**Kick-off: driverless scrubber-dryer for public halls**

Our cleaning-contract customers can't staff night shifts in malls, stations and exhibition halls. They need a robot that scrubs hard floors with water and dries them behind it, on its own, among the public. We plan 300 a year.

**Work**
- Scrub a strip at least 450 mm wide, at up to 1 m/s.
- Leave the floor dry enough to walk on, in curves too.
- Run for 2 hours between staff visits, on one charge and one filling of at least 20 litres.
- Use 24 V, to suit the customers' chargers.

**Site**
- Pass 800 mm doorways, turn round in a 1.3 m aisle, and be no longer than 1,000 mm.
- Stay under 1,150 mm high, so that people see over it.
- Weigh at most 170 kg empty, for the loading ramps of service vans.
- Climb 8% ramps between halls with its tools off the floor, and cross 5 mm floor strips.
- Expect wet floors, detergent, grit, and 150 N knocks from trolleys.

**People**
- It must never drive over a stair edge.
- If it touches someone while creeping at 0.2 m/s, it must stop before anything hard reaches them.
- Stop functions are to reach PL d of EN ISO 13849-1.
- One person must be able to push it away, even with a dead battery.

**Daily care**
- Cleaners have no tools. They must be able to empty and rinse the dirty side by hand and change whatever wears on the floor.

**Maker**
We are a sheet-metal and plastics shop. Large steel moulds are out of the question at this volume; a few small ones are possible. Final assembly is by two fitters with hand tools.

# The design

## What the halls ask of the machine

The robot weighs 150 kg dry. With 24 kg of water, that is 174 kg, or 1,707 N. I take 60% of this on the driven wheels and 40% on the castor, an estimate until the first machine is weighed.

- **8% ramp:** 137 N of slope plus 34 N of rolling drag (2%) = 171 N.
- **5 mm strip:** the 100 mm castor wheel needs 0.48 × 683 N = 330 N for a moment, the driven wheels then 0.33 × 1,024 N = 338 N.
- **Energy:** about 650 W on average for 2 h = 1,300 Wh.
- **Water:** some 0.3 l/min for 2 h is 36 litres, more than a body this size carries. Dirty water must be filtered and used again.

## Wheels, brushes and drying

| Choice | Taken | Rejected, and why |
|---|---|---|
| Drive | Two driven wheels, castor 400 mm ahead | One steered drive wheel at the nose carries 683 N. At a wet grip of 0.3 it pulls 205 N, little over the 171 N needed; two rear wheels pull 307 N |
| Scrubbing | Two 250 mm discs, one 52 mm ahead of the other | One 495 mm disc: only 220 mm is free between the castor's sweep and the tyres |
| Drying | Curved squeegee on a yoke that swings 25° each way | A rigid one leaves about 40 mm wet on the inside of a 0.5 m turn |
| Large covers | Vacuum-formed ABS | Injection moulding needs the large steel moulds that are ruled out |

The disc centres are 245 mm apart sideways, so their tracks overlap by 5 mm and cover 495 mm. The blades span 600 mm, 52 mm more on each side.

The robot turns about the middle of its axle. The farthest point is a nose corner at about 520 mm, so it sweeps a 1,040 mm circle.

## Torque where it is needed

**Wheels.** Each 200 W motor drives through 28:1 and gives 15 N m rated, 25 N m peak. On tyres of 100 mm radius, the pair pulls 300 N rated and 500 N peak, against 171 and 338 N. At 105 rpm the speed is 1.1 m/s. The outer 6204 bearing is 9 mm from the tyre's middle and 26 mm from its partner, so it takes 512 × 35/26 = 690 N, about a tenth of its static rating.

**Brushes.** The deck rests on the floor with about 15 kg. Each brush needs 74 N × 0.35 × 0.1 m = 2.6 N m; its gear motor gives 4.5 N m at 270 rpm.

**Lifts.** Parallel arms keep both tools level over 50 mm. Raising the 15 kg deck takes up to 147 × 158/99 = 235 N, near the top, from a 750 N self-locking actuator. The actuator's pin runs in slots, so a lowered tool follows the floor under its own weight.

**Squeegee release.** Two knobs clamp the beam in slots open to the rear, each through a disc spring of 800 N. A pull at the tip has a leverage of 453/300. At a friction of 0.15 on two faces, a slot holds 240 N, so the beam stays in up to 240 × 300/453 = 159 N. Springs of 530 N would let go at 105 N, and at 140 N with a friction of 0.2. With that friction the beam now slips out at about 212 N; whether the arms bear this is to be tested.

## Water that goes round

The clean tank is 233 × 286 × 369 mm inside, 24.6 litres; less the roof step and wall troughs, about 23.5. The recovery tank holds about 18 litres when its ball float shuts. A second pump returns water from it through a bowl filter.

The vacuum motor draws 12 kPa. On a 298 × 381 mm tank wall that is 1,360 N, so each wide wall has three ribs 14 mm deep. A debris basket hangs in the 100 × 140 mm mouth. With the basket and the push-on float valve out, the standpipe leaves 100 × 93 mm for a forearm. The inlet's lip lies at 803 mm and the float shuts at 794 mm, so a full tank can't run back down the hose.

## Stopping before harm

The front bumper band hangs on two leaves ahead of a safety edge. Behind the band, nothing hard is within 30 mm of its front. From 0.2 m/s the robot stops in about 27 mm: 15 mm braking at 1.33 m/s², all that wet tile allows (232 N on 174 kg, see below), and 12 mm for a reaction of 60 ms.

Front drop sensors look at spots 584 mm ahead of the trailing castor and 312 mm to each side. Stopping from 1.1 m/s takes 300 mm at 2 m/s² plus 100 mm for a reaction of 90 ms, which includes the sensors' own delay. That needs 348 N of grip. With the centre of mass some 0.4 m up, braking shifts about 250 N to the castor, so at a wet grip of 0.3 the driven wheels hold only 0.3 × 774 = 232 N. That gives 454 + 100 = 554 mm, which leaves only 30 mm. From 1 m/s it is 375 + 90 = 465 mm, so I limit forward travel, tools up or down, to 1 m/s until tests show better grip. Spots 476 mm ahead would leave only 11 mm at that speed. The rear drop sensors look only about 110 mm behind the axle, and nothing on the safety relay notices people there, so I limit reversing to the creep of 0.2 m/s, which takes 15 + 18 = 33 mm.

Down an 8% ramp the slope uses up 137 of the 232 N, which leaves (232 − 137) / 174 = 0.55 m/s². From 1 m/s the robot would need 909 + 90 = 999 mm. The computer knows ramps from its map and its inertial unit, and I have it hold the robot to 0.6 m/s there: 327 + 54 = 381 mm. Creep drops to 0.1 m/s, which takes 9 + 6 = 15 mm; 0.2 m/s would take 36 + 12 = 48 mm, more than the bumper band gives.

The safety relay reads stop button, edge, drop sensors and charger pilot. It opens the contactor and both torque-off inputs, and the spring brakes close. A key position lifts the brakes from the battery; with no power, a latching lever on each brake does it.

## What each family is made of

| Pieces | Material | Process | What it asks |
|---|---|---|---|
| Shells, rim, console, wheel covers | ABS, about 4 mm | Vacuum forming, routing | Draft, wide radii, edges a router can reach |
| Tanks | HDPE, 6 mm | Rotational moulding | Round corners; foam pads for loose height |
| Chassis, frame, deck, arms, brackets | S235; yoke and cover brackets S355 | Laser, brake, welding, powder coat | Open folds, nuts fixed to the sheet |
| Squeegee beam, webs, bands | Stainless 304 | Laser, rolling, welding | Plain arcs |
| Axles; wheel hubs and bearing housings | Stainless 304; aluminium 6061-T6 | Turning | Standard keys and bearing seats |
| Cover lugs, inlet riser | PA12 | Laser sintering | Faces may follow the shells |
| Basket, tank cover | PP | Injection moulding | Small tools |
| Tyres; blades | Natural rubber | Moulded on the hub; laser-cut | Grooves in the rim |
| Rollers, filler cap | Acetal | Turning | Round shapes |

Motors, actuators, castor, brushes, pumps, battery, sensors, computer and drivers are bought. The control board and the power board are our own, on FR4.

## Leads, hoses and the wet top

A 24 V, 60 Ah pack holds 1,440 Wh. The 1,200 W peak draws 50 A through an 80 A fuse and 16 mm² leads; the battery plug is the service disconnect. Drivers and safety relay sit on the right frame plate; computer, pumps, valve and filter on the left.

Lid leads cross the filling well in a capped chimney ending at 882 mm. The well spills over its rim at 877 mm, so they stay dry. A 38 mm hose carries the suction; a 25 mm hose drains the dirty tank.

## Building it and looking after it

The welded chassis gets castor, deck, lidar, bumper and drives first, then yoke, vacuum motor and squeegee arms. The upper frame is lowered on, and electronics, tanks and top plate follow. Covers, battery and door come next; the brushes and the squeegee go on last.

Brushes hold by magnets, blades by thumb screws, the squeegee by two knobs and the door by four magnets. None needs a tool.

## Verdict against the brief

| Target | Result |
|---|---|
| Strip 450 mm; 1 m/s | Met: 495 mm; 1 m/s, the limit for stopping at stair edges, of the 1.1 m/s that the drive gives |
| Dry floor | Straight: to be tested. Tight curves: missed by a little |
| 2 h, 20 litres, 24 V | Tank met, 23.5 litres; battery gives 2.2 h by calculation when new, but under 2 h once a tenth of its capacity is lost, so a larger pack or a replacement interval is to be worked out; water for 2 h to be tested |
| 800 mm door; 1,000 mm long | Met: 636 mm, about 680 with the squeegee swung; 877 mm, about 890 swung |
| Height 1,150 mm; aisle 1.3 m | Met: 1,042 mm over the stop button, lid shut; 1,040 mm |
| 170 kg empty | Met: 150 kg |
| Ramp and strips | Torque suffices. At a wet grip of 0.3 the strip's 330 and 338 N exceed the 307 N available, so it needs a run-up: lifting the driven wheels' load by 5 mm takes 5.1 J, and at 0.3 m/s the robot carries 7.8 J; to be tested |
| 150 N knocks | Squeegee holds 159 N by calculation; its friction, its arms and the covers to be tested |
| Stair edges | At 1 m/s, 465 of 584 mm, and at 0.6 m/s down an 8% ramp, 381 of 584 mm, by calculation; to be tested on wet tile. Both rest on speed limits that no safety controller enforces yet |
| Soft contact at creep | Front band: 27 of 30 mm on the level by calculation, which leaves 3 mm to trip the edge, and 15 of 30 mm at 0.1 m/s down an 8% ramp; to be tested. Corners, door, wheel covers and, in reverse, the squeegee: missed |
| PL d | Missed at speed: the lidar, cameras and sonars that slow the robot aren't on the safety relay. Relay is rated for it; whole chain to be assessed |
| Push by hand | On the level, levers free both wheels. If the battery dies with the tools down, the self-locking lifts leave them there: the brushes add 51 N to the 34 N of rolling drag, squeegee and gearboxes still more. A hand release for the lifts is to be worked out, and the effort to be tested. On ramps: missed, since the levers latch and a freed robot rolls off |
| Care without tools | Met for emptying, brushes and blades; rinsing past the standpipe to be tried, with a wider mouth if a forearm sticks; missed for tyres and small wheels, which are screwed on. Buyer to say whether service staff may change these |
| Wet floors, detergent, grit | Not shown: wheel drives, brush motors, lift actuators, lidar and toe sensors have no protection class specified yet; to be fixed with their suppliers, then tested |
| Two fitters, hand tools | Not shown: the wheel bearings' tight fits call for a press, so their housings must arrive ready-pressed; lowering the upper frame to be tried on a first build |

The trade-offs, all of them still open:

- In a 0.6 m left turn with the yoke at its stop, the outer blade tip runs at 873 mm radius and the brush edge at 882 mm. Scrubbing routes should use wider curves.
- The bumper's corners give only 4 mm, and the door, wheel covers and squeegee have no contact switch. At speed, safety rests on the lidar, cameras and sonars slowing the robot first.
- The recovery tank is smaller than the clean one, so a blocked filter ends the run early: at 0.3 l/min its 18 litres fill in an hour, half the time asked.

To do next; none of it is in the model below yet, and all of it holds up its release:

1. Safety edges that give well over 27 mm after they trip, round the nose, its corners, door and wheel covers and behind the squeegee; they add width and length.
2. A PL d laser scanner instead of the lidar, on a safety controller that enforces the speed limits and lets the robot go on by itself once the way is clear; slot and nose must grow.
3. Brakes that stay free only while a grip is held: on an 8% ramp a freed robot rolls off with 137 − 34 = 103 N. How one grip lifts both brakes without power is to be worked out.
4. Longer blades for tight curves, length to be worked out.
5. A filter sized to take 2 h of hall dirt without blocking.
6. A hand release for the lifts, so that a robot with a dead battery can be pushed with its tools up.
7. A larger battery pack, or an interval at which it is replaced.
8. Protection classes for the parts that wet and grit reach.

design.py (build123d, millimetres) builds the pieces and their assembly, and ends with product, the parts list, where each made piece names the folder of its shop programs. Its other words: bodies: what moves as one, the first standing still; joins: how the copies of a body hold; joints: a tree, each at 0 in the pose drawn; holds_by: the pair that keeps a setting, or hand, or load; stops: copies that meet at the end of a range; loops: pins that close a linkage; rolls: how it runs on the floor; order: each copy with the way it comes from, and how far; show: about six seconds of the product at work; along: threaded on before the wire is fixed; carries: the load of its use; yearly: how many are made in a year; spec: the ratings, loads, sizes and flows of such a product; drives: what moves each axis; tools: tool points with their payload; harnesses: wires and cables with their ends, holds and runs, cut to length. Part 1 of 6:

FILE: design.py
"""Autonomous scrubber-dryer. Origin on the floor under the drive axle; the nose points to -x, the robot's left is -y."""

import functools
import math

from build123d import *


# ---------------------------------------------------------------- skin
WALL, NOSE_WALL, SEAM_GAP, SIDE_DRAFT = 4, 4.2, 1.5, 1.5
SEAM_X, SKIRT_Z, BODY_HALF = -38, 80, 255.8  # a flat land on each side holds the shell on the router
# z, x of the tip, half width at the seam, radius of the tip, of the corner and of the side
NOSE_ROWS = ((50, -492, 260, 1100, 80, 20000), (175, -495, 266, 1100, 82, 20000), (300, -493, 263, 900, 92, 16000),
             (425, -483, 257, 700, 106, 12000), (550, -463, 246, 540, 120, 8000), (675, -432, 231, 430, 132, 5000),
             (800, -390, 213, 350, 139, 3500), (925, -338, 192, 300, 142, 2600), (1050, -276, 168, 250, 138, 2100))
TAIL_X, TAIL_R = 178, 600
TAIL_ROWS = tuple((z, TAIL_X, half, TAIL_R, corner, 1000) for z, half, corner in (
    (50, 259, 140), (175, 266, 140), (300, 263, 140), (425, 257, 140), (550, 246, 140), (675, 231, 140), (800, 213, 138), (925, 192, 136), (1050, 168, 132)))
RIM_ARC = ((-380, 864), (SEAM_X, 945), (190, 1029))
SLOT_Z, SLOT_TOP = 165, 198
DOOR_TOP, DOOR_SLOPE, DOOR_FOOT, DOOR_LEAN, DOOR_CORNER, DOOR_GAP = (-419, 728), 31, (-406, SLOT_Z), 19.5, 40, 1.5
DOOR_STATIONS = (0, 50, 100, 140, 170, 190, 204)
GRIP_Z, GRIP_GAP, SLIT_Z, SLIT = (285, 425), 5, 708, (70, 5)
# x, z and radius of each corner of the white shell's swept edge
SWEEP = ((-520, 62, 0), (-391, 90, 30), (-345, 258, 80), (-262, 286, 60), (-230, 286, 0), (-174, 455, 500), (10, 650, 700), (130, 790, 50), (220, 790, 0))
CAMERA_Z, CAMERA_X, CAMERA_WINDOW = 768, -381, (60, 16)
POCKET_TOP, POCKET_FOOT, POCKET_W, POCKET_DEPTH = 706, 384, 160, 30
FLANK_INSET, FLANK_Z, FLANK_EDGE, FLANK_LAP, LAP_TOP = 6, 210, 82, 22, 550
FACET_Y, FACET_Z, FACET_LEAN = 242, 300, 5.5
CREASE_AT, CREASE_LEAN, RAMP = (-58, 330), 30, 25
COVER_Y, COVER_FACE, COVER_DRAFT, COVER_EDGE, COVER_FLAT_X, COVER_BOW, COVER_SEAM = 230, 315, 5, 16, -110, 950, 10
COVER_OUTLINE = ((-424, -40, 0), (-343, 258, 80), (-262, 285, 60), (-30, 293, 75), (196, 84, 100), (62, -50, 0))
COVER_HEM = ((-440, 88, 0), (-280, 57, 400), (-150, 71, 600), (-34, 74, 30), (0, 38, 20), (36, 20, 60), (200, 20, 0))
RIM_R, RIM_IN, RIM_DROP, WELL_Z, WELL_DRAFT, WELL_ROOT = 18, 11, 8, 842, 2, 5
CONSOLE_Z, CONSOLE_TOP, CONSOLE_SLOPE, CONSOLE_REAR, CONSOLE_EDGE, CONSOLE_DRAFT = 850, (-100, 987), 8.5, 112, 16, 3
HANDLE_D, HANDLE_AT, HANDLE_RISE, HANDLE_REACH, HANDLE_BEND = 28, (10, 172, 884), 23, 230, 110
SIDES = (-1, 1)
TRIM_R, TRIM_STEP = 11, 0.6  # the router works from front and sides in turn; its cuts overlap with a small step
DIMPLE_AT, DIMPLE_R, DIMPLE_DEPTH, DIMPLE_LENGTH = (82, 886), 62, 9, 40
CONSOLE_PLAN = ((-297, -153, 142), (148, -132, 118), (148, 132, 118), (-297, 153, 142))
ARCH_W, ARCH_TOP = 104, 909
SCREEN_X, SCREEN_GLASS, SCREEN_BODY, SCREEN_GASKET = 25, (156, 236), (142, 222), 1
STOP_X, BUTTON_AT = 178, (126, 50)
SONAR_D, FLANK_SONAR, FACET_SCREWS, CAP_SCREW_AT, SHELL_SCREW = 22, (-160, 363), ((-100, 482), (-10, 587)), ((68, 42), (88, 120)), (-391, 150)

# ---------------------------------------------------------------- chassis and frame
THICK, PLATE, SHEET, THIN, HANDLE_POST, FOOT = 6, 4, 3, 2, 10, 4
CLINCH = {4: (5.4, 7.9, 2), 5: (6.4, 8.7, 2), 6: (8.7, 11, 4)}  # hole, diameter and height of the self-clinching nuts
WELD_NUT_HOLE, CABLE_HOLE, LEAD_HOLE = 10.5, 25, 10
CHASSIS_Z, CHASSIS_HALF, CHASSIS_X, CHASSIS_LIP = 220, 222, (-455, 140), 172
FRAME_Y, FRAME_X, FRAME_FLANGE, SHELF_Z, TOP_Z = 156, (-319, 110), 184, 440, WELL_Z - WALL
BULKHEAD_TOP, CROSS_MEMBER_X = 790, 45
CASTOR_X, CASTOR_H, CASTOR_TRAIL, CASTOR_R, CASTOR_HOLES = -400, 128, 30, 50, (60, 80)
NOSE_TUBE_AT, NOSE_TUBE, NOSE_TUBE_R = (-379, 195), 30, 4.5
LIDAR_X, LIDAR_W, LIDAR_HOLES, LINER_X, LINER_Z, LINER_INSET, APRON_INSET = -434, 50, (-15, 20), -398, SLOT_Z + 3, 36, (6, 50)
BRACKET_X, COVER_LUG_X, DRIVER_NOTCH = (COVER_FLAT_X, 24), -270, (-138, -82, 166)
PANEL_Z, PANEL_WING, PANEL_FOLD, PANEL_HALF, PANEL_SCREW_Z = (222, 806), 9, 62, 101, (260, 510, 760)

# ---------------------------------------------------------------- bumper and floor sensors
# The band of the front shell under the lidar slot hangs on a leaf at each end. A push of some 35 N, on its middle or a corner, trips the
# safety edge behind it. Nothing hard stands within 30 of the band's front; the robot creeps at 0.2 m/s near what it sees, and then stops in 27.
BUMPER_ROW, BUMPER_Z = (0, -494, 264.5, 1100, 81, 20000), 112
EDGE_INSET, EDGE_SIZE, EDGE_GRIP, EDGE_END = 4.8, (40, 22), 8, -392
BAND_LEAF, BAND_LEAF_Z = 2, (157, 203)
RAIL_REAR, RAIL_ARM_Y, RAIL_FOOT, RAIL_FLANGE, RAIL_SCREW_Z = -400, 180, (-388, -346), (-358, -304), 190
TOE_AT, SENSOR_D = (-425, 130, 56), 18
DROP_SIZE, DROP_HOLES, DROP_AT, DROP_LEG, DROP_TILT, DROP_SPLAY, HEEL_AT = (32, 22, 12), (12.7, 6), (-426, 130), 26, 20, 19, (107, 290, 65)

# ---------------------------------------------------------------- drives
WHEEL_R, WHEEL_W, RIM_D, TRACK = 100, 50, 170, 520
AXLE_D, BEARING_D, BEARING_W, BEARING_AT = 20, 47, 14, (-4, 22)  # 6204-2RS
AXLE_SEAT = AXLE_D + 0.01  # k5
PILOT_D, DRIVE_PCD, WHEEL_SEAT = 60, 80, (45, 73)
TYRE_KEYS, TYRE_KEY = (12, 32), (6, 3)  # grooves in the rim, from its inner face; their width and depth
LEVER_AT, LEVER_REACH, LEVER_DROOP, LEVER_THROW = -175, 150, 8, 12
DRIVE_KEYS, KEY_LENGTH = (-24, 59), 22  # DIN 6885 A 6 x 6
TIP_X, TIP_Z, TIP_R = 118, 32, 20  # the tip wheels catch the robot when it has reared by 6 degrees

# ---------------------------------------------------------------- brush deck
BRUSH_X, BRUSH_Y, BRUSH_STAGGER, BRUSH_R = -201, 122.5, 26, 125  # the right brush leads, so that the two tracks overlap by 5
BACK_R, BRUSH_TOP, BRUSH_SHAFT, BRUSH_PCD, MOTOR_PCD, MOTOR_WAY = 118, 42, 15, 80, 70, 104
DECK_Z, DECK_R, SKIRT_ARC, SKIRT_SCREW_Z, BRUSH_RING = 58, 125, 145, 46, 1.5
LIFT, ARM_SPACING, ARM_TOP, ARM_WEB = 50, 43, 18, 34
DECK_ARM, DECK_PIVOT, DECK_HALF, DECK_CLEVIS = 160, (-345, 145), 60, 112
PIVOT_D, BUSH_D, BUSH_L, BUSH_FLANGE, PIVOT_PLAY = 10, 12, 7, 1, 0.5
CLEVIS_W, CLEVIS_H, CLEVIS_L, CLEVIS_PIN, PIN_D = 28, 30, 24, 20, 8
ACTUATOR_SHUT, DECK_ACTUATOR_X, LUG_PIN, LUG_SLOT = 165, -230, 28, 16
NOZZLE_AT, JET_D = (66, 125), 1.2

# ---------------------------------------------------------------- squeegee; heights as it stands on the floor
REAR_BLADE, FRONT_BLADE, BLADE_HALF, BLADE_H, WEB_FOOT = (374, 465), (328, 640), 300, 45, 18  # apex and radius of each blade's seat
CARRIER_X, CARRIER_HALF, CARRIER_TOP, KNOB_AT, ROLLER_AT, ROLLER_R = (238, 277), 245, 102, (252, 150), (238, 303), 15
SWING_X, SWING, YOKE_X, YOKE_HALF, YOKE_CLEVIS_Z, BOSS_H = 70, 25, (88, 125), 40, 391, 16
SQUEEGEE_ARM, SQUEEGEE_PIVOT, SUPPORT_AT, SUPPORT_R = 120, (110, 127), (254, 90), 20
SHIM, PITCH_SLOT, HEIGHT_SLOT = 1, 4, (-2, 5)  # slots set the blades' pitch, 2.7 degrees each way, and the wheels' height
# Each knob seats on a sleeve and leaves a disc spring pressing with 800 N: some 210 N at a tip draw the squeegee out of the carrier's open slots
KNOB_SLEEVE, KNOB_SPRING, KNOB_WAY = (12, 4.25), (12.2, 25, 0.9, 1.6), (44, 33)
SUPPORT_Z = SUPPORT_R + 3  # the blades fold over by 3 before the wheels bear
PORT_X, PORT_H, SUCTION_D, BAND_SCREW_Z, BAND_SCREWS, BAND = 351, 45, 38, 31, 6, 1.5

# ---------------------------------------------------------------- water and air
TANK_WALL, TANK_HALF, TANK_Z, NECK_TOP, GASKET, TANK_PAD = 6, 149, (SHELF_Z + SHEET, 824), 850, 3, 12
WAIST_Z, WAIST_R, WAIST_DEPTH, RIB_PITCH, RIB_R, RIB_DEPTH = 608, 50, 5, 80, 30, 14
CLEAN_X, STEP_X, CLEAN_NECK, RECOVERY_X, RECOVERY_NECK = (-311, -66), -225, (-150, 46), (-61, 153), (20, 20)
RECOVERY_MOUTH, NECK_LAND, BASKET_DEPTH, BAFFLE_Y, MOULD_DRAFT = (100, 140, 26), 14, 140, 36, 1
VACUUM_AT, VACUUM_EARS, EAR_ANGLE, VACUUM_H, MOUNT_H, STANDPIPE_Z, FLOAT_REACH = (-5, 62), 86, 15, 160, 20, (385, 818), 50
OUTLET_ANGLE, EXHAUST_RUN, EXHAUST_DROP, SLEEVE_L, SLEEVE_GAP = 42, 96, 183, 44, 4
GROMMET_D, INLET_Z, INLET_X, INLET_BEND, INLET_DROP = 46, 764, (122, 256), 76, 150
RISER_X, RISER_HALF, RISER_WALL, RISER_LIP = (69, 134), 28, 2.5, 803  # the ball float shuts at 794, with 18.2 litres in the tank
DRAIN_Z, DRAIN_X, DRAIN_D, DRAIN_KNEE, DRAIN_HOSE, HOLDER_Z, HOLDER_ANGLE, HOLDER_REACH = 464, 192, 25, (20, 50), 32, 862, -4.4, 26
DRAIN_BORE, TAIL_L, JOINER_COLLAR, DRAIN_CUFF = 19, 26, 3, (34, 32)
MUFFLER_SLOT, MUFFLER_SLOT_Z, MUFFLER_SLOTS = (8, 64), 61, range(-78, 79, 26)
PORT_HOLE, STEM_D, CLEAN_DRAIN, DRAIN_COCK, WELL_DRAIN, WELL_OUTFALL = 22, 16, (-95, -95), (124, -157), (-262, 58), (-338, 198)
CLEAN_PORTS, RECOVERY_PORT, FLOATS = ((-284, 470), (-100, 795)), (-20, 520), ((-170, 480), (78, 775))
CHIMNEY_Z, WELL_HOSE = (828, 882), (16, 13)  # a flooded well spills over the rim's front at 877
PUMPS_AT, VALVE_AT, FILTER_AT, FILTER_REACH, FILTER_PORTS = ((-120, 340), (25, 420)), (-223, 410), (-388, 395), 80, (29, 49)

# ---------------------------------------------------------------- electrics
BATTERY_X, BATTERY_SIZE = -358, (172, 296, 205)
PAD, PAD_SQUEEZE, PAD_SIZE = 5, 0.9, (36, 120, 5)
COMPUTER_AT, COMPUTER_SIZE, ROUTER_AT, ROUTER_SIZE = (-205, 575), (140, 120, 38), (5, 752), (90, 56, 24)
TRACTION_AT, CLEANING_AT, DRIVER_SIZE, SAFETY_AT, SAFETY_SIZE = (-10, 360), (-215, 385), (130, 90, 36), (-175, 665), (110, 70, 32)
CONTROL_Z, CONTROL_SIZE, POWER_AT, POWER_SIZE, BOARD_EDGE, STANDOFF = 652, (200, 110), (62, 520), (150, 100), 5, 10
FUSE_AT, CONTACTOR_AT, CHARGE_AT, SOUNDER_Y = (-122, 520), (-58, 520), (44, 392), 38
HOOD_Z, HOOD_DEPTH, HOOD_DRAFT, HOOD_SIDE = 438, 65, 3, ((180, 380, 20), (180, 657, 24), (129, 657, 12), (129, 715, 22))
LEAD_WAY, LIDAR_RISER, NOSE_RISER, GUARD_RISER, WELL_WAY, LID_WAY = (-108, 385), (-350, -195), (-303, 199), (62, 196), (-243, -74), (0, -60)
CAMERA_DEPTH, CAMERA_TILT, CAMERA_FOOT = 25, 10, (722, 748)
TOP_CAMERA, LID_DEPTH, HINGE_X, HINGE_Y, HINGE_AXIS, HINGE_HOLES, LEAF = (-246, 884), 72, 216, 38, 7, (19, 10), 5


def sin(degrees):
    return math.sin(math.radians(degrees))


def cos(degrees):
    return math.cos(math.radians(degrees))


def tan(degrees):
    return math.tan(math.radians(degrees))


def outline(*corners):
    """A face through corners (u, v) or (u, v, radius)."""
    points, edges, ends = [Vector(*c[:2]) for c in corners], [], []
    for k, (corner, p) in enumerate(zip(corners, points)):
        if len(corner) > 2 and corner[2]:
            back, on = (points[k - 1] - p).normalized(), (points[(k + 1) % len(points)] - p).normalized()
            half, r = back.get_angle(on) / 2, corner[2]
            ends.append((p + back * (r / tan(half)), p + (back + on).normalized() * (r / sin(half) - r), p + on * (r / tan(half))))
        else:
            ends.append((p,))
    for here, there in zip(ends, ends[1:] + ends[:1]):
        if len(here) > 1:
            edges.append(Edge.make_three_point_arc(*here))
        if (there[0] - here[-1]).length > 1e-6:
            edges.append(Edge.make_line(here[-1], there[0]))
    face = Face(Wire(edges))
    return face if face.normal_at().Z > 0 else -face


def rect(u0, v0, u1, v1, r=0):
    return outline((u0, v0, r), (u1, v0, r), (u1, v1, r), (u0, v1, r))


def window(u, v, width, height, r=0):
    return rect(u - width / 2, v - height / 2, u + width / 2, v + height / 2, r)


def prism(face, plane, start, end):
    """A face laid on a plane and drawn along its normal from start to end."""
    return Solid.extrude(plane.offset(start) * face, plane.z_dir * (end - start))


def across(face, half=400):
    """A side view (x, z) drawn right across the robot."""
    return prism(face, Plane.XZ, -half, half)


def hit(solid, start, way):
    """Where a ray from outside first meets a solid."""
    return min((p for p, _ in solid.find_intersection_points(Axis(start, way))), key=lambda p: (p - Vector(start)).length)


def largest(shape):
    return max(shape.solids(), key=lambda s: s.volume)


def handle_plane(side=1):
    """At the foot of one of the handle's legs, z along the leg."""
    return Plane((HANDLE_AT[0], side * HANDLE_AT[1], HANDLE_AT[2]), x_dir=(0, 1, 0), z_dir=(cos(HANDLE_RISE), 0, sin(HANDLE_RISE)))


def facet_plane(side=1):
    """The flat of a black flank, z pointing out of the robot."""
    return Plane((0, side * FACET_Y, FACET_Z), x_dir=(1, 0, 0), z_dir=(0, side * cos(FACET_LEAN), sin(FACET_LEAN)))


def on_facet(x, z, side=1):
    return Vector(x, side * (FACET_Y - (z - FACET_Z) * tan(FACET_LEAN)), z)


def aim(point, way, x_dir=None):
    """A place at a point, its z along way."""
    return Plane(point, x_dir=x_dir, z_dir=way).location


def z_of(place):
    return Plane(place).z_dir


def spot(place, x=0, y=0, z=0):
    return (place * Pos(x, y, z)).position


def behind(screws, grip):
    """Where the screws come out of what they pass through, z pointing on."""
    return [p * Pos(0, 0, -grip) * Rot(180, 0, 0) for p in screws]


def circle_of(place, diameter, count, z=0, start=45):
    return [place * Rot(0, 0, start + 360 * k / count) * Pos(diameter / 2, 0, z) for k in range(count)]


def corners_of(place, width, height, z=0):
    return [place * Pos(a * width / 2, b * height / 2, z) for a in SIDES for b in SIDES]


def drill(places, diameter, depth, above=2):
    """Holes that go down from each place, in the part being built."""
    add([Solid.make_cylinder(diameter / 2, depth + above, Plane(p).offset(-depth)) for p in places], mode=Mode.SUBTRACT)


def rod(diameter, start, end, mode=Mode.ADD):
    way = Vector(end) - Vector(start)
    add(Solid.make_cylinder(diameter / 2, way.length, Plane(start, z_dir=way)), mode=mode)


def pad(face, start, end, plane=Plane.XY, mode=Mode.ADD):
    add(prism(face, plane, start, end), mode=mode)


def cut(face, start, end, plane=Plane.XY):
    pad(face, start, end, plane, Mode.SUBTRACT)


def disc(u, v, diameter):
    return Face(Wire.make_circle(diameter / 2, Plane((u, v, 0))))


def hexagon(flats):
    return outline(*((flats / 2 / cos(30) * cos(a), flats / 2 / cos(30) * sin(a)) for a in range(0, 360, 60)))


def turn(*profile):
    """A profile of (radius, z) or (radius, z, corner radius), revolved about z."""
    revolve(Plane.XZ * outline(*profile), Axis.Z)


def folded(thickness, *line, inside=None):
    """The section of a bent sheet that lies to the left of a line; the usual inside radius is the thickness, a quarter more from 4 mm."""
    points, inside = [Vector(*p) for p in line], inside or thickness * (1.25 if thickness >= 4 else 1)
    ways = [(b - a).normalized() for a, b in zip(points, points[1:])]
    near, far = [], []
    for p, before, after in zip(points, ways[:1] + ways, ways + ways[-1:]):
        bend, middle = before.cross(after).Z, (before + after).normalized()
        q = p + Vector(-middle.Y, middle.X) * (thickness / middle.dot(after))
        radii = (0, 0) if abs(bend) < 1e-9 else (inside + thickness, inside) if bend > 0 else (inside, inside + thickness)
        near.append((p.X, p.Y, radii[0]))
        far.append((q.X, q.Y, radii[1]))
    return outline(*near, *far[::-1])


def on_side(side, x, z, y=FRAME_Y):
    """On the outside of a frame plate: z out of it, y up."""
    return aim((x, side * y, z), (0, side, 0), (-side, 0, 0))


def on_bulkhead(y, z, off=0):
    """On the front of the bulkhead: z out of it, y up."""
    return aim((FRAME_X[0] - off, y, z), (-1, 0, 0), (0, -1, 0))


def pivots(points, half):
    return [aim((x, s * half, z), (0, s, 0), (1, 0, 0)) for x, z in points for s in SIDES]


def blade_angle(blade):
    return math.degrees(math.asin(BLADE_HALF / blade[1]))


def band_places(blade, off, way):
    """Screw places along a blade, off its seat, about the centre of its curve."""
    span = blade_angle(blade) - 5
    return [Rot(0, 0, span * (2 * k / (BAND_SCREWS - 1) - 1)) * aim((blade[1] + way * off, 0, BAND_SCREW_Z), (way, 0, 0)) for k in range(BAND_SCREWS)]


def case_screws(place, size):
    return corners_of(place, size[0] - 20, size[1] + 12, FOOT)


def socket(size, face, along, plug):
    """In a side of a unit's case: face 0 looks along the case's x, face 1 up."""
    return Rot(0, 0, 90 * face) * aim((size[face % 2] / 2, along, 15), (1, 0, 0), (0, 1, 0)), plug


def board_holes(place, size, z=0):
    return corners_of(place, size[0] - 2 * BOARD_EDGE, size[1] - 2 * BOARD_EDGE, z) + [place * Pos(0, s * (size[1] / 2 - BOARD_EDGE), z) for s in SIDES]


# ---------------------------------------------------------------- places
# The door is formed and trimmed on the plane of its side edges.
DOOR_PLANE = Plane((DOOR_FOOT[0] - DOOR_GAP / cos(DOOR_LEAN), 0, DOOR_FOOT[1]), x_dir=(0, -1, 0), z_dir=(-cos(DOOR_LEAN), 0, sin(DOOR_LEAN)))
CONSOLE_PLANE = Plane((CONSOLE_TOP[0], 0, CONSOLE_TOP[1]), x_dir=(cos(CONSOLE_SLOPE), 0, sin(CONSOLE_SLOPE)), z_dir=(-sin(CONSOLE_SLOPE), 0, cos(CONSOLE_SLOPE)))
HERE, FLIP, UP, DOWN = Location(), Rot(180, 0, 0), (0, 0, 1), (0, 0, -1)

DRIVES = [aim((0, s * CHASSIS_HALF, WHEEL_R), (0, s, 0), (1, 0, 0)) for s in SIDES]
DRIVE_BOLTS = [p for d in DRIVES for p in circle_of(d, DRIVE_PCD, 4, 8)]
DRIVE_MOTORS, BRAKES = ([d * Rot(0, 0, s * angle) for d, s in zip(DRIVES, SIDES)] for angle in (90, LEVER_DROOP))
BRAKE_LEVERS = [b * Pos(0, 0, LEVER_AT) for b in BRAKES]
TREAD = (TRACK / 2 - CHASSIS_HALF - WHEEL_W / 2, TRACK / 2 - CHASSIS_HALF + WHEEL_W / 2)
CASTOR = Pos(CASTOR_X, 0, CASTOR_H)
CASTOR_BOLTS = corners_of(CASTOR * FLIP, *CASTOR_HOLES, SHEET)
LIDAR = Pos(LIDAR_X, 0, CASTOR_H + PLATE)
LIDAR_SCREWS = [LIDAR * Pos(LIDAR_HOLES[0], s * LIDAR_HOLES[1], -PLATE) * FLIP for s in SIDES]
LINER_SCREWS = [Pos(LINER_X - 16, s * 170, CHASSIS_Z) for s in SIDES]
TIP_AXLES = behind(pivots([(TIP_X, TIP_Z)], CHASSIS_HALF), PLATE)
RAIL_SCREWS = pivots([(RAIL_FLANGE[0] + 12, RAIL_SCREW_Z), (RAIL_FLANGE[1] - 12, RAIL_SCREW_Z)], CHASSIS_HALF)
TOE_SENSORS = [aim((TOE_AT[0], s * TOE_AT[1], TOE_AT[2]), (-1, 0, 0), (0, -1, 0)) for s in SIDES]
DROP_BRACKETS = [Pos(DROP_AT[0], s * DROP_AT[1], CHASSIS_Z - PLATE - SHEET) * Rot(0, 0, 180 - s * DROP_SPLAY) for s in SIDES]
DROP_SEAT = Rot(0, DROP_TILT, 0) * aim((DROP_LEG - 1 - DROP_SIZE[1] / 2, 0, -SHEET), DOWN, (0, 1, 0))  # a drop sensor looks along its y
DROP_FEET = [Pos(s * DROP_HOLES[0], DROP_HOLES[1], -SHEET) * FLIP for s in SIDES]
DROP_SENSORS = [*(b * DROP_SEAT for b in DROP_BRACKETS), *(aim((HEEL_AT[0], s * HEEL_AT[1], HEEL_AT[2]), (1, 0, 0), (0, -1, 0)) for s in SIDES)]
DROP_SCREWS = [p * f for p in DROP_SENSORS for f in DROP_FEET]

DECK_SKEW = math.degrees(math.atan2(BRUSH_STAGGER, BRUSH_Y))
BRUSHES = [Pos(BRUSH_X - s * BRUSH_STAGGER, s * BRUSH_Y, 0) * Rot(0, 0, DECK_SKEW + s * 90) for s in SIDES]
MOTOR_SCREWS = [p * FLIP for b in BRUSHES for p in circle_of(b, MOTOR_PCD, 4, DECK_Z)]
DOG_SCREWS = [p * FLIP for b in BRUSHES for p in circle_of(b, BRUSH_PCD, 3, BRUSH_TOP, 60)]  # their heads drive the brush
BRUSH_MAGNETS = [p for b in BRUSHES for p in circle_of(b, BRUSH_PCD, 3, BRUSH_TOP, 0)]
SKIRT_HOLES = [Rot(0, 0, a) * aim((DECK_R + SHEET, 0, SKIRT_SCREW_Z), (1, 0, 0)) for a in range(-132, 133, 66)]
NOZZLE_TEE = Pos(BRUSH_X, 0, DECK_Z + PLATE) * Rot(0, 0, DECK_SKEW) * Pos(NOZZLE_AT[0], 0)
NOZZLES = [NOZZLE_TEE * Rot(0, 0, a) * Pos(0, NOZZLE_AT[1]) for a in (180, 0)]
DECK_TILT = math.degrees(math.asin(LIFT / 2 / DECK_ARM))
TOWER_PIVOT = (DECK_PIVOT[0] + DECK_ARM * cos(DECK_TILT), DECK_PIVOT[1] - LIFT / 2)
DECK_ARMS = [Pos(DECK_PIVOT[0], 0, DECK_PIVOT[1] + up) * Rot(0, DECK_TILT, 0) for up in (0, ARM_SPACING)]

SQUEEGEE = Pos(0, 0, LIFT)
SQUEEGEE_TILT = math.degrees(math.asin(LIFT / 2 / SQUEEGEE_ARM))
FORK_PIVOT = (SQUEEGEE_PIVOT[0] + SQUEEGEE_ARM * cos(SQUEEGEE_TILT), SQUEEGEE_PIVOT[1] + LIFT / 2)
SQUEEGEE_ARMS = [Pos(SQUEEGEE_PIVOT[0], 0, SQUEEGEE_PIVOT[1] + up) * Rot(0, -SQUEEGEE_TILT, 0) for up in (0, ARM_SPACING)]
REAR_CURVE, FRONT_CURVE = (SQUEEGEE * Pos(apex - radius, 0, 0) for apex, radius in (REAR_BLADE, FRONT_BLADE))
BLADE_SCREWS = [REAR_CURVE * p for p in band_places(REAR_BLADE, PLATE + BAND, 1)] + [FRONT_CURVE * p for p in band_places(FRONT_BLADE, SHEET + BAND, -1)]
BEAM_TOP = BLADE_H + PLATE
KNOBS = [Pos(KNOB_AT[0], s * KNOB_AT[1], BEAM_TOP + SHEET) for s in SIDES]
ROLLER_AXLES = [*(Pos(ROLLER_AT[0], s * ROLLER_AT[1], BEAM_TOP) for s in SIDES), *pivots([(SUPPORT_AT[0], SUPPORT_Z)], SUPPORT_AT[1])]

# Four pivots to an arm, lower arms first, then the yoke's two.
PIVOTS = [*(p for up in (0, ARM_SPACING) for p in pivots([(x, z + up) for x, z in (DECK_PIVOT, TOWER_PIVOT)], DECK_HALF)),
          *(p for up in (0, ARM_SPACING) for p in pivots([(x, z + up) for x, z in (SQUEEGEE_PIVOT, FORK_PIVOT)], YOKE_HALF)),
          Pos(SWING_X, 0, CHASSIS_Z), Pos(SWING_X, 0, SHELF_Z - BOSS_H) * FLIP]
CHEEK_PIVOTS = (11, 12, 15, 16)
ARM_GAP = BUSH_FLANGE + PIVOT_PLAY
YOKE_EARS = [Pos(SWING_X, 0, z) for z in (CHASSIS_Z + ARM_GAP, SHELF_Z - BOSS_H - ARM_GAP - PLATE)]
SWUNG = [Pos(SWING_X, 0, CHASSIS_Z - PLATE / 2) * Rot(0, 0, s * SWING) for s in SIDES]
# Head and foot of the deck's actuator, then of the squeegee's. Once a tool is down, the foot's pin runs on
# into its slots, and the tool follows the floor under its own weight.
CLEVISES = [Pos(DECK_ACTUATOR_X, 0, SHELF_Z) * Rot(0, 180, 0), Pos(YOKE_X[0] + PLATE, 0, YOKE_CLEVIS_Z) * Rot(0, 90, 0)]
LUG_SEATS = [DECK_ARMS[1] * Pos(DECK_CLEVIS, 0, ARM_TOP), SQUEEGEE_ARMS[1] * Pos(SQUEEGEE_ARM / 2, 0, ARM_TOP)]
EYES = [eye for head, foot in zip(CLEVISES, LUG_SEATS) for eye in (spot(head, z=CLEVIS_PIN), spot(foot, z=LUG_PIN))]
CLEVIS_PINS = [aim(e + Vector(0, -CLEVIS_W / 2, 0), (0, -1, 0), (1, 0, 0)) for e in EYES]
ACTUATORS = [aim(head, foot - head, Vector(0, way, 0).cross(foot - head)) for head, foot, way in ((*EYES[:2], 1), (*EYES[2:], -1))]
ACTUATOR_RODS = [a * Pos(0, 0, (foot - head).length) for a, head, foot in zip(ACTUATORS, EYES[::2], EYES[1::2])]
DECK_STROKE = (spot(DECK_ARMS[1] * Rot(0, -2 * DECK_TILT, 0), DECK_CLEVIS, 0, ARM_TOP + LUG_PIN) - EYES[0]).length - (EYES[1] - EYES[0]).length
SQUEEGEE_STROKE = (spot(SQUEEGEE_ARMS[1] * Rot(0, 2 * SQUEEGEE_TILT, 0), SQUEEGEE_ARM / 2, 0, ARM_TOP + LUG_PIN) - EYES[2]).length - (EYES[3] - EYES[2]).length

FLANGE_Y = FRAME_FLANGE - 12
FRAME_BOLTS = [Pos(x, s * FLANGE_Y, CHASSIS_Z + PLATE) for x in (-305, -112, 98) for s in SIDES]
TOP_SCREWS = [Pos(x, s * FLANGE_Y, TOP_Z) for x in (-160, -30, 50) for s in SIDES]
VACUUM = Pos(*VACUUM_AT, CHASSIS_Z + MOUNT_H)
VACUUM_MOUNTS = circle_of(Pos(*VACUUM_AT, CHASSIS_Z), 2 * VACUUM_EARS, 3, start=EAR_ANGLE)
OUTLET = Rot(0, 0, OUTLET_ANGLE) * aim((-48, -100, 125), (0, -1, 0), (1, 0, 0))
SLEEVE = VACUUM * OUTLET * Pos(0, 0, (SLEEVE_GAP - SLEEVE_L) / 2)
EXHAUST = Pos(spot(VACUUM * OUTLET, z=SLEEVE_GAP)) * Rot(0, 0, OUTLET_ANGLE - 90)
EXHAUST_WAY = EXHAUST * Pos(EXHAUST_RUN, 0, CHASSIS_Z - EXHAUST.position.Z)
MUFFLER = EXHAUST * Pos(EXHAUST_RUN, 0, 15 - EXHAUST_DROP) * Rot(0, 0, 90 - OUTLET_ANGLE) * FLIP
INLET = aim((RECOVERY_X[1], 0, INLET_Z), (1, 0, 0))
DRAIN = aim((DRAIN_X, 0, DRAIN_Z), (1, 0, 0), (0, 1, 0))
HOLDER = Pos(TAIL_X - TAIL_R, 0, HOLDER_Z) * Rot(0, 0, HOLDER_ANGLE) * aim((TAIL_R, 0, 0), (1, 0, 0), (0, 1, 0))
DRAIN_VALVE = HOLDER * aim((0, -16, HOLDER_REACH), (0, 1, 0), (-1, 0, 0))
HOSE_CLIPS = [MUFFLER * Pos(0, 0, 2), SLEEVE * Pos(0, 0, 5), SLEEVE * Pos(0, 0, SLEEVE_L - 14), DRAIN * Pos(0, 0, -18)]
JOINER = DRAIN * aim((0, *DRAIN_KNEE[::-1]), (0, 1, 0), (-1, 0, 0))
DRAIN_TAILS = [JOINER * Rot(0, 180, 0), JOINER * Pos(0, 0, JOINER_COLLAR), DRAIN_VALVE * Rot(0, 180, 0)]  # in the elbow and in the hose's two cuffs
FLOOR_ELBOW, COCK, GULLY = Pos(*CLEAN_DRAIN, TANK_Z[0]) * FLIP, Pos(*DRAIN_COCK, CHASSIS_Z - PLATE) * FLIP, Pos(*WELL_DRAIN, WELL_Z)
GROMMETS = [VACUUM * Pos(0, 0, VACUUM_H), Pos(*VACUUM_AT, TANK_Z[0]) * FLIP, INLET]
RISER_GROMMET = aim((RISER_X[1], 0, INLET_Z), (1, 0, 0))
HOSE_CUFFS = [SQUEEGEE * Pos(PORT_X, 0, BEAM_TOP + PORT_H), Pos(INLET_X[1], 0, INLET_Z - INLET_DROP) * FLIP]
TANK_ELBOWS = [on_side(-1, *at, TANK_HALF) for at in (*CLEAN_PORTS, RECOVERY_PORT)]
FLOAT_SWITCHES = [on_side(1, *at, TANK_HALF) for at in FLOATS]
PUMPS = [on_side(-1, *at) for at in PUMPS_AT]
VALVE, FILTER = on_side(-1, *VALVE_AT), on_side(-1, *FILTER_AT)
COMPUTER, ROUTER = on_side(-1, *COMPUTER_AT), on_side(-1, *ROUTER_AT)
TRACTION, CLEANING, SAFETY = on_side(1, *TRACTION_AT), on_side(1, *CLEANING_AT), on_side(1, *SAFETY_AT)
FUSE, CONTACTOR = on_bulkhead(*FUSE_AT), on_bulkhead(*CONTACTOR_AT)
PUMP_FEET = corners_of(Pos(15, 0), 50, 58, FOOT)
VALVE_FEET, FILTER_FEET, FUSE_FEET, CONTACTOR_FEET = ([Pos(x, s * half, FOOT) for s in SIDES] for x, half in ((0, 24), (FILTER_REACH, 13), (0, 46), (0, 35)))
UNIT_SCREWS = [*(p * f for p in PUMPS for f in PUMP_FEET), *(VALVE * f for f in VALVE_FEET), *(FILTER * f for f in FILTER_FEET), *case_screws(SAFETY, SAFETY_SIZE),
               *case_screws(COMPUTER, COMPUTER_SIZE), *case_screws(ROUTER, ROUTER_SIZE), *case_screws(TRACTION, DRIVER_SIZE), *case_screws(CLEANING, DRIVER_SIZE)]
CONTROL_BOARD, POWER_BOARD = on_bulkhead(0, CONTROL_Z, STANDOFF), on_bulkhead(*POWER_AT, STANDOFF)
BOARD_POSTS = board_holes(CONTROL_BOARD, CONTROL_SIZE, -STANDOFF) + board_holes(POWER_BOARD, POWER_SIZE, -STANDOFF)
BATTERY = Pos(BATTERY_X, 0, CHASSIS_Z + THIN)
TANK_PADS = [Pos(x, y, TOP_Z - THICK - TANK_PAD) * Rot(0, 0, a) for x, y, a in ((-145, -100, 90), (-145, 100, 90), (25, -100, 90), (120, 0, 0))]
HOOD_POSTS = [on_bulkhead(s * y, z) for y, z in ((135, 461), (144, 570)) for s in SIDES]
HOOD_SCREWS = [p * Pos(0, 0, HOOD_DEPTH + SHEET) for p in HOOD_POSTS]
SOUNDER = on_bulkhead(0, CONTROL_Z + SOUNDER_Y, HOOD_DEPTH + SHEET)
SOUND_HOLES = [SOUNDER, *circle_of(SOUNDER, 16, 6, start=0)]
STRAP_SCREWS = [Pos(BATTERY_X, s * (BATTERY_SIZE[1] / 2 + 18), CHASSIS_Z + 2 * THIN) for s in SIDES]
CAMERAS = [aim((CAMERA_X + 7.5, 0, CAMERA_Z), (-cos(CAMERA_TILT), 0, -sin(CAMERA_TILT)), (0, -1, 0)) * Pos(0, 0, -CAMERA_DEPTH), aim((TOP_CAMERA[0], 0, TOP_CAMERA[1]), (-1, 0, 0), (0, 1, 0))]
CAMERA_SCREWS = [c * Pos(s * 22.5, 0, -SHEET) * FLIP for c in CAMERAS for s in SIDES]
NOSE_BRACKET_SCREWS = [on_bulkhead(s * 22, CAMERA_FOOT[0] + 8, SHEET) for s in SIDES]
BULKHEAD_SCREWS = [*NOSE_BRACKET_SCREWS, *(FUSE * f for f in FUSE_FEET), *(CONTACTOR * f for f in CONTACTOR_FEET)]
TOP_BRACKET_SCREWS = [Pos(TOP_CAMERA[0] + 17, s * 22, WELL_Z + SHEET) for s in SIDES]

WING_R = TAIL_R - FLANK_INSET - WALL - 0.15
PANEL_X = TAIL_X - TAIL_R + WING_R / cos(PANEL_WING) - PANEL_FOLD * tan(PANEL_WING)
PANEL_SCREWS = [aim((PANEL_X, s * 32, SHELF_Z - 17), (1, 0, 0)) for s in SIDES]
CHARGE_SOCKET = aim((PANEL_X, *CHARGE_AT), (1, 0, 0), (0, 1, 0))
INLET_SCREWS = [aim((PANEL_X + SHEET, s * 34, INLET_Z), (1, 0, 0)) for s in SIDES]
FLANK_SCREWS = [p for s in SIDES for p in (*(aim(on_facet(x, z, s), facet_plane(s).z_dir) for x, z in FACET_SCREWS),
                                          *(Pos(TAIL_X - TAIL_R, 0, z) * Rot(0, 0, s * PANEL_WING) * aim((TAIL_R - FLANK_INSET, 0, 0), (1, 0, 0)) for z in PANEL_SCREW_Z))]
SONARS = [*(aim(on_facet(*FLANK_SONAR, s), facet_plane(s).z_dir, (-s, 0, 0)) for s in SIDES), *(aim((PANEL_X, s * 47, 350), (1, 0, 0), (0, 0, -s)) for s in SIDES)]
COVER_SCREWS = [Pos(x, s * 200, CHASSIS_Z + PLATE) for s in SIDES for x in (-94, -43, 8)]
COVER_LUG_SCREWS = [Pos(COVER_LUG_X, s * 200, CHASSIS_Z + 8) for s in SIDES]
CAP_SCREWS = [aim((x, s * COVER_FACE, z), (0, s, 0)) for s in SIDES for x, z in CAP_SCREW_AT]
BLOCK_SCREWS = [aim((NOSE_TUBE_AT[0], s * (CHASSIS_HALF + 7), NOSE_TUBE_AT[1] + up), (0, s, 0)) for s in SIDES for up in (-6, 6)]
LUG_SCREWS, COLLAR_SCREWS = [on_bulkhead(s * 142, 700, 7) for s in SIDES], [Pos(157, s * 30, TOP_Z + 7) for s in SIDES]
STRIKE_X, MAGNET_D, MAGNET_H = -424, 12, 3  # 22 N each; the door comes off by its lower edge, over the lidar slot
MAGNETS = [aim((x, s * y, z), (-1, 0, 0)) for x, y, z in ((FRAME_X[0], 142, 675), (STRIKE_X, 196, CHASSIS_Z + 24)) for s in SIDES]
WELL_HOLES = ((CLEAN_NECK[0], 0, 2 * CLEAN_NECK[1] + 10), (*WELL_WAY, GROMMET_D))
GLAND, GLAND_BORES = Pos(*WELL_WAY, CHIMNEY_Z[1]), ((7, 9), (-9, 4.2))
WELL_SCREWS = [Pos(x, s * y, WELL_Z) for x, y in ((-255, 108), (40, 124)) for s in SIDES]
LID_BUFFERS = [Pos(-214, s * 130, WELL_Z) for s in SIDES]
EDGE_GUARDS = [Pos(STEP_X - 41, PLATE / 2 - FRAME_Y, BULKHEAD_TOP), aim((FRAME_X[1], FRAME_Y - PLATE / 2, SHELF_Z - 31), (1, 0, 0), UP),
               *(p * aim((52, s * (YOKE_HALF + 2), 0), (0, -s, 0), (1, 0, 0)) for p, s in zip(SWUNG, SIDES))]  # the last two stop the yoke
CABLE_GROMMETS = [*(Pos(*at, CHASSIS_Z) for at in (LIDAR_RISER, NOSE_RISER, WELL_OUTFALL)), on_side(-1, CLEAN_DRAIN[0], TANK_Z[0] - 22)]
LEAD_GROMMETS = [*(Pos(LINER_X - 20, s * 176, LINER_Z + SHEET) for s in SIDES), Pos(*GUARD_RISER, CHASSIS_Z)]
POST_X = CONSOLE_REAR + 4
POST_SCREWS = [Pos(POST_X - 15, y, WELL_Z + PLATE) for y in (-46, 0, 46)]
HANDLE_FEET = [handle_plane(s).location for s in SIDES]

LID = CONSOLE_PLANE.location
SCREEN, STOP_BUTTON = LID * Pos(SCREEN_X, 0, SCREEN_GASKET), LID * Pos(STOP_X, 0)
PUSH_BUTTONS = [LID * Pos(BUTTON_AT[0], s * BUTTON_AT[1]) for s in SIDES]
LID_PILLARS = [Pos(x, s * y, -LID_DEPTH) for x, y in ((-66, 70), (135, 88)) for s in SIDES]
KEY_SWITCH = Pos(-90, 0, -LID_DEPTH - SHEET) * FLIP
HINGES = [LID * Pos(HINGE_X, s * HINGE_Y) for s in SIDES]
HINGE_SCREWS = [h * Pos(a * HINGE_HOLES[0], b * HINGE_HOLES[1], LEAF) for a in SIDES for h in HINGES for b in SIDES]

# Nuts that are fast to a sheet: the piece and the place of each, by thread.
CLINCH_NUTS = {d: [(host, p) for host, screws, grip in rows for p in behind(screws, grip)] for d, rows in {
    4: [("Lid floor-1", HINGE_SCREWS[:4], LEAF + WALL + SHEET)],
    5: [("Tank shelf-1", PANEL_SCREWS, 2 * SHEET), ("Slot liner-1", LINER_SCREWS, PLATE + SHEET), ("Rear panel-1", INLET_SCREWS, 2 * SHEET),
        ("Rear panel-1", FLANK_SCREWS[2:5] + FLANK_SCREWS[7:], TAIL_R - FLANK_INSET - WING_R + SHEET),
        *((host, [screw], WALL + SHEET) for k in (0, 1) for host, screw in (
            (f"Lower flank tab-{k + 1}", FLANK_SCREWS[5 * k]), (f"Upper flank tab-{k + 1}", FLANK_SCREWS[5 * k + 1]))),
        ("Left cover bracket-1", CAP_SCREWS[:2], WALL + PLATE), ("Right cover bracket-1", CAP_SCREWS[2:], WALL + PLATE)],
    6: [("Chassis-1", VACUUM_MOUNTS, PLATE), ("Chassis-1", STRAP_SCREWS, 2 * THIN + PLATE), ("Chassis-1", COVER_SCREWS, 2 * PLATE),
        ("Chassis-1", COVER_LUG_SCREWS, 8 + PLATE), ("Bumper rail-1", RAIL_SCREWS, 2 * PLATE),
        ("Left frame side-1", TOP_SCREWS[::2], THICK + PLATE), ("Right frame side-1", TOP_SCREWS[1::2], THICK + PLATE)]}.items()}
FRAME_NUTS, KNOB_NUTS = behind(FRAME_BOLTS, 2 * PLATE), behind(KNOBS, SHEET + PLATE)

# Sockets of the bought units: width, height and depth of each kind of plug.
PLUGS = {"SB50": (35.5, 16, 15), "XT60": (15.5, 8.2, 8), "MR30": (11.7, 5.5, 6), "Mini-Fit 2x3": (13.8, 9.6, 9), "Micro-Fit 2x3": (9.9, 6.9, 6), "JST XH 2": (7.3, 5.7, 5), "JST XH 3": (9.8, 5.7, 5),
         "Micro-Fit 2x2": (6.9, 6.9, 6), "Micro-Fit 2x4": (12.9, 6.9, 6), "Micro-Fit 2x5": (15.9, 6.9, 6), "Micro-Fit 2x6": (18.9, 6.9, 6),
         "pluggable 3.81 4": (16, 11, 6), "RJ45": (13.5, 13, 13), "USB-A": (16, 8, 12), "USB-C": (12, 6.5, 6.5)}
COMPUTER_SOCKETS = {name: socket(COMPUTER_SIZE, *where) for name, where in {
    "nose camera": (1, 58, "USB-A"), "top camera": (1, 38, "USB-A"), "screen": (1, 18, "USB-C"), "router": (1, -50, "RJ45"), "supply": (2, -20, "pluggable 3.81 4"), "lidar": (2, 35, "RJ45")}.items()}
ROUTER_SOCKETS = {"lan": socket(ROUTER_SIZE, 2, 0, "RJ45")}
TRACTION_SOCKETS = {name: socket(DRIVER_SIZE, *where) for name, where in {
    "supply": (1, -40, "XT60"), "can": (1, 0, "JST XH 3"), "safety": (1, 28, "Micro-Fit 2x2"), "left motor": (3, -38, "Mini-Fit 2x3"), "left encoder": (3, -18, "Micro-Fit 2x5"),
    "right motor": (3, 18, "Mini-Fit 2x3"), "right encoder": (3, 38, "Micro-Fit 2x5")}.items()}
CLEANING_SOCKETS = {name: socket(DRIVER_SIZE, *where) for name, where in {
    "brush supply": (1, -20, "XT60"), "vacuum supply": (1, 3, "XT60"), "can in": (1, 28, "JST XH 3"), "can out": (1, 48, "JST XH 3"),
    "left brush": (2, -20, "MR30"), "right brush": (2, 0, "MR30"), "vacuum": (2, 20, "MR30")}.items()}
SAFETY_SOCKETS = {name: socket(SAFETY_SIZE, *where) for name, where in {
    "panel": (0, -15, "Micro-Fit 2x6"), "sensors": (0, 15, "Micro-Fit 2x4"), "torque off": (2, -15, "JST XH 2"), "rear sensors": (2, 15, "Micro-Fit 2x3")}.items()}
CAMERA_SOCKET, SONAR_SOCKET = (aim((45, 0, 10), (1, 0, 0), (0, 1, 0)), "USB-C"), (Pos(0, 0, -16) * FLIP, "JST XH 3")
FLOAT_SOCKET = Pos(0, 0, 9), "JST XH 2"
BATTERY_SOCKET, BATTERY_DATA = ((Pos(-66, y, BATTERY_SIZE[2]) * Rot(0, 0, 90), plug) for y, plug in ((0, "SB50"), (128, "JST XH 3")))
SCREEN_SOCKET = Pos(LID_WAY[0] - 18 - SCREEN_X, LID_WAY[1], -20) * FLIP, "USB-C"

# Cable tie mounts by the piece that they stick to; x runs along the bundle.
SADDLE, ALONG_X, ALONG_Y, QUARTER = 4.5, (1, 0, 0), (0, 1, 0), Rot(0, 0, 90)
MOUNTS = {
    "Chassis-1": {name: aim((x, y, CHASSIS_Z - PLATE), DOWN, ALONG_Y) for name, x, y in (("left wheel", -4, 20), ("left drive", 14, 105), ("right drive", -26, 118), ("lidar way", -348, -145),
                                                                                                 ("nose way", -335, 140))},
    "Cross member-1": {name: aim((CROSS_MEMBER_X + PLATE, y, z), ALONG_X, ALONG_Y) for name, y, z in (("left guard", -180, 160), ("guard way", 0, 182), ("right guard", 165, 160))},
    **{f"Heel bracket-{n}": {f"{side} heel": aim((HEEL_AT[0], s * (CHASSIS_HALF + 24), HEEL_AT[2] - 2), ALONG_X, ALONG_Y)} for n, side, s in ((1, "left", -1), (2, "right", 1))},
    "Nose bracket-1": {"castor way": aim((DECK_PIVOT[0] + 3, 0, CASTOR_H), DOWN, ALONG_Y)},
    "Bumper rail-1": {name: aim((RAIL_REAR - 11, y, BUMPER_Z + PLATE), UP, ALONG_Y) for name, y in (("left rail", -95), ("right rail", 95))},
    "Bulkhead-1": {name: on_bulkhead(y, z) for name, y, z in (("left edge", -136, 600), ("right edge", 136, 600), ("lid edge", -136, 630), ("safety edge", 136, 630),
                                                                   ("nose camera", -136, 752), ("fused plus", -25, 455))},
    "Left frame side-1": {"lid drop": on_side(-1, -238, 745) * QUARTER, "lidar": on_side(-1, -308, 328) * QUARTER, "left front": on_side(-1, -262, 492), "left middle": on_side(-1, -165, 450),
                          "filter low": on_side(-1, -105, 280), "return riser": on_side(-1, -100, 715) * QUARTER, "drain way": on_side(-1, 50, 310)},
    "Right frame side-1": {name: on_side(1, x, z) for name, x, z in (("right front", -255, 550), ("right middle", -120, 540), ("right back", 10, 520), ("right rear", 85, 430),
                                                                     ("feed front", -280, 490), ("feed middle", -138, 505), ("feed back", 0, 470), ("feed rear", 88, 400), ("cleaning feed", -285, 520),
                                                                     ("guard front", -35, 722), ("guard top", 45, 722))}
    | {name: on_side(1, x, z) * QUARTER for name, x, z in (("nose riser", -305, 330), ("nose branch", -305, 455), ("safety riser", -280, 610), ("well hose", WELL_DRAIN[0], 730),
                                                                  ("guard middle", 96, 540), ("guard riser", 85, 290))},
    "Tank shelf-1": {name: aim((x, y, SHELF_Z), DOWN, way) for name, x, y, way in (("brushes", LEAD_WAY[0], 95, ALONG_Y), ("deck actuator", -125, 0, ALONG_X), ("rear", 126, 110, ALONG_Y),
                                                                                 ("actuator way", 15, 22, ALONG_X), ("sonar way", 142, -10, ALONG_Y))},
    "Top rim-1": {name: aim((x, -86, WELL_Z), UP, ALONG_X) for name, x in (("well front", -150), ("well", -90))},
    "Lid floor-1": {"lid": LID * Pos(LID_WAY[0] + 55, LID_WAY[1], -LID_DEPTH - SHEET) * FLIP, "switches": LID * Pos(60, -15, -LID_DEPTH)},
}
TIES = {name: place for places in MOUNTS.values() for name, place in places.items()}

# The boards' connectors: place on the board and nets from pin 1 on.
# Pin 1 of an XT60, at its chamfered end, is the minus. The three outlets behind the contactor are female; the charger's inlet J5 is male.
POWER_PLUGS = {"J1": (62, 28, "DRIVE"), "J2": (16, -33, "BAT"), "J3": (-50, -37, "GND"), "J4": (-56, 2, "GND TRACTION"), "J5": (-56, -14, "GND CHARGE"),
               "J6": (-56, 18, "GND BRUSHES"), "J7": (36, 0, "PILOT AUX GND GND LOGIC"), "J8": (62, -28, "BAT"), "J9": (-56, 34, "GND VACUUM")}

# Plugs that reach and fit each other's sockets have the same rails on the same pins.
CONTROL_PLUGS = {"J1": (-26, -45, "PILOT AUX GND GND LOGIC"), "J2": (32, -45, "COIL COIL_LOW +24V MIRROR"), "J3": (88, 23, "LOGIC +24V RELEASE TEST1 STOP1 TEST2 STOP2 START GND RESET +24V"),
                 "J4": (88, -18, "+24V GND CANH CANL"), "J5": (-47, -45, "CANH CANL GND"), "J6": (72, -45, "AUX FEED_LOW AUX RETURN_LOW AUX VALVE_LOW"),
                 "J7": (-88, 30, "DECK_A DECK_B +3V3 DECK_POT GND"), "J8": (-88, 8, "SQUEEGEE_A SQUEEGEE_B +3V3 SQUEEGEE_POT GND"), "J9": (51, -45, "+5V ECHO1 GND"),
                 "J10": (-62, -45, "+5V ECHO2 GND"), "J11": (-88, -18, "+5V ECHO3 GND +5V ECHO4 GND PILOT"), "J12": (-79, -45, "EMPTY GND FULL GND"),
                 "J14": (-40, 30, "+24V GND TEST1 STOP1 TEST2 STOP2 RESET COIL MIRROR PILOT SAFE"), "J15": (-42, 14, "+5V ECHO5 GND +5V ECHO6 GND CANH CANL GND"),
                 "J16": (-45, -33, "RELEASE GND")}


# ---------------------------------------------------------------- shells and covers
def plan_section(row, inset, run_on=10):
    """One level of the nose or tail: five tangent arcs, run on past the seam."""
    z, tip, half, tip_r, corner_r, side_r = row
    way = math.copysign(1, tip - SEAM_X)
    tip_centre, side_centre = Vector(abs(tip - SEAM_X) - tip_r, 0), Vector(-side_r * sin(SIDE_DRAFT), half - side_r * cos(SIDE_DRAFT))
    span, a, b = side_centre - tip_centre, tip_r - corner_r, side_r - corner_r
    along = (a * a - b * b + span.length ** 2) / (2 * span.length)
    unit = span.normalized()
    centre = tip_centre + unit * along + Vector(-unit.Y, unit.X) * math.sqrt(a * a - along * along)
    first, second = (centre - tip_centre).normalized(), (centre - side_centre).normalized()
    past = sin(SIDE_DRAFT) - (run_on + inset) / side_r
    last = Vector(past, math.sqrt(1 - past * past))
    side = [centre + first * (corner_r - inset), centre + (first + second).normalized() * (corner_r - inset), centre + second * (corner_r - inset),
            side_centre + (second + last).normalized() * (side_r - inset), side_centre + last * (side_r - inset)]
    points = [*(Vector(p.X, -p.Y) for p in side[::-1]), tip_centre + Vector(tip_r - inset, 0), *side]
    points = [Vector(SEAM_X + way * p.X, p.Y, z) for p in points]
    return Wire([*(Edge.make_three_point_arc(*points[k:k + 3]) for k in range(0, 10, 2)), Edge.make_line(points[-1], points[0])])


@functools.cache
def skin(rows, inset=0, run_on=10):
    """The inset is taken square to the skin, so a leaning tip is set back further."""
    sections = []
    for below, (z, tip, *sizes), above in zip(rows[:1] + rows, rows, rows[1:] + rows[-1:]):
        lean = math.hypot(1, (above[1] - below[1]) / (above[0] - below[0])) - 1
        sections.append(plan_section((z, tip + inset * lean, *sizes), inset, run_on))
    return Solid.make_loft(sections)


def on_skin(x, z, inset=0):
    """The point of the white skin's right side at x and z."""
    return hit(skin(NOSE_ROWS if x < SEAM_X else TAIL_ROWS, inset), (x, 500, z), (0, -1, 0))


def rim_z(x):
    """Height of the white shells' top edge."""
    arc = Edge.make_three_point_arc(*RIM_ARC)
    return arc.arc_center.Y - math.sqrt(arc.radius ** 2 - (x - arc.arc_center.X) ** 2)


def door_z(x):
    """Height of the door opening's top edge."""
    return DOOR_TOP[1] - (x - DOOR_TOP[0]) * tan(DOOR_SLOPE)


@functools.cache
def edge_points(rows, height, ys, inset=0):
    """Points of the nose or tail, at both signs of each y, where it reaches height(x)."""
    way, points = math.copysign(1, rows[0][1]), []
    for y in ys:
        z = height(rows[5][1] * 0.85)
        for _ in range(5):
            p = hit(skin(rows, inset), (900 * way, y, z), (-way, 0, 0))
            z = height(p.X)
        points.append(p)
    return [*(Vector(p.X, -p.Y, p.Z) for p in points[:0:-1]), *points]


def above_rim():
    (x0, z0), _, (x1, z1) = RIM_ARC
    return Face(Wire([Edge.make_three_point_arc(*RIM_ARC), *Wire.make_polygon([(x1, z1), (x1, 1300), (x0, 1300), (x0, z0)], close=False).edges()]))


def edged(points, far, corner):
    """A face between a smooth edge through points (u, v) and the level v = far, with round corners."""
    (u0, v0), (u1, v1) = points[0], points[-1]
    face = Face(Wire([Edge.make_spline([Vector(*p) for p in points]), *Wire.make_polygon([(u1, v1), (u1, far), (u0, far), (u0, v0)], close=False).edges()]))
    return face.fillet_2d(corner, face.vertices())


def clipped(face, x0, x1, corner):
    """What lies between x0 and x1 of a side view, with round corners where it is cut."""
    face = (face & outline((x0, -500), (x1, -500), (x1, 1500), (x0, 1500))).faces()[0]
    return face.fillet_2d(corner, [v for v in face.vertices() if min(abs(v.X - x0), abs(v.X - x1)) < 1e-4])


def blended(body, pocket, radius):
    """The body less the pocket, with the pocket's lip rounded."""
    rest = largest(body.cut(pocket))
    return largest(rest.fillet(radius, new_edges(body, pocket, combined=rest)))


def scoop(plane, width, height, corner, root, inset, flare=22, reach=90):
    """A flared pocket that stands on a plane, grown by inset."""
    grow = 2 * inset * tan(45 - flare / 2)
    with BuildPart(mode=Mode.PRIVATE) as pocket:
        with BuildSketch(plane.offset(-inset)):
            RectangleRounded(width + grow, height + grow, corner + grow / 2)
        extrude(amount=reach, taper=-flare)
        fillet(pocket.faces().sort_by(Axis(plane.origin, plane.z_dir))[0].edges(), root + inset)
    return pocket.part.solid()


@functools.cache
def nose_form(inset):
    """The white nose with the recess for the depth camera."""
    floor = Plane((CAMERA_X, 0, CAMERA_Z), x_dir=(0, -1, 0), z_dir=(-1, 0, 0))
    return blended(skin(NOSE_ROWS, inset), scoop(floor, 76, 28, 13, 6, inset, flare=28), 10 - inset)


def door_opening(gap=0):
    """Side view of the opening for the door and the lidar slot."""
    x0, z0 = DOOR_FOOT[0] - gap / cos(DOOR_LEAN), DOOR_FOOT[1]
    drop = gap / cos(DOOR_SLOPE)
    rise = (door_z(x0) - drop - z0) / (1 + tan(DOOR_LEAN) * tan(DOOR_SLOPE))
    return outline((-560, z0), (x0, z0, 22), (x0 + rise * tan(DOOR_LEAN), z0 + rise, DOOR_CORNER - gap), (-560, door_z(-560) - drop))
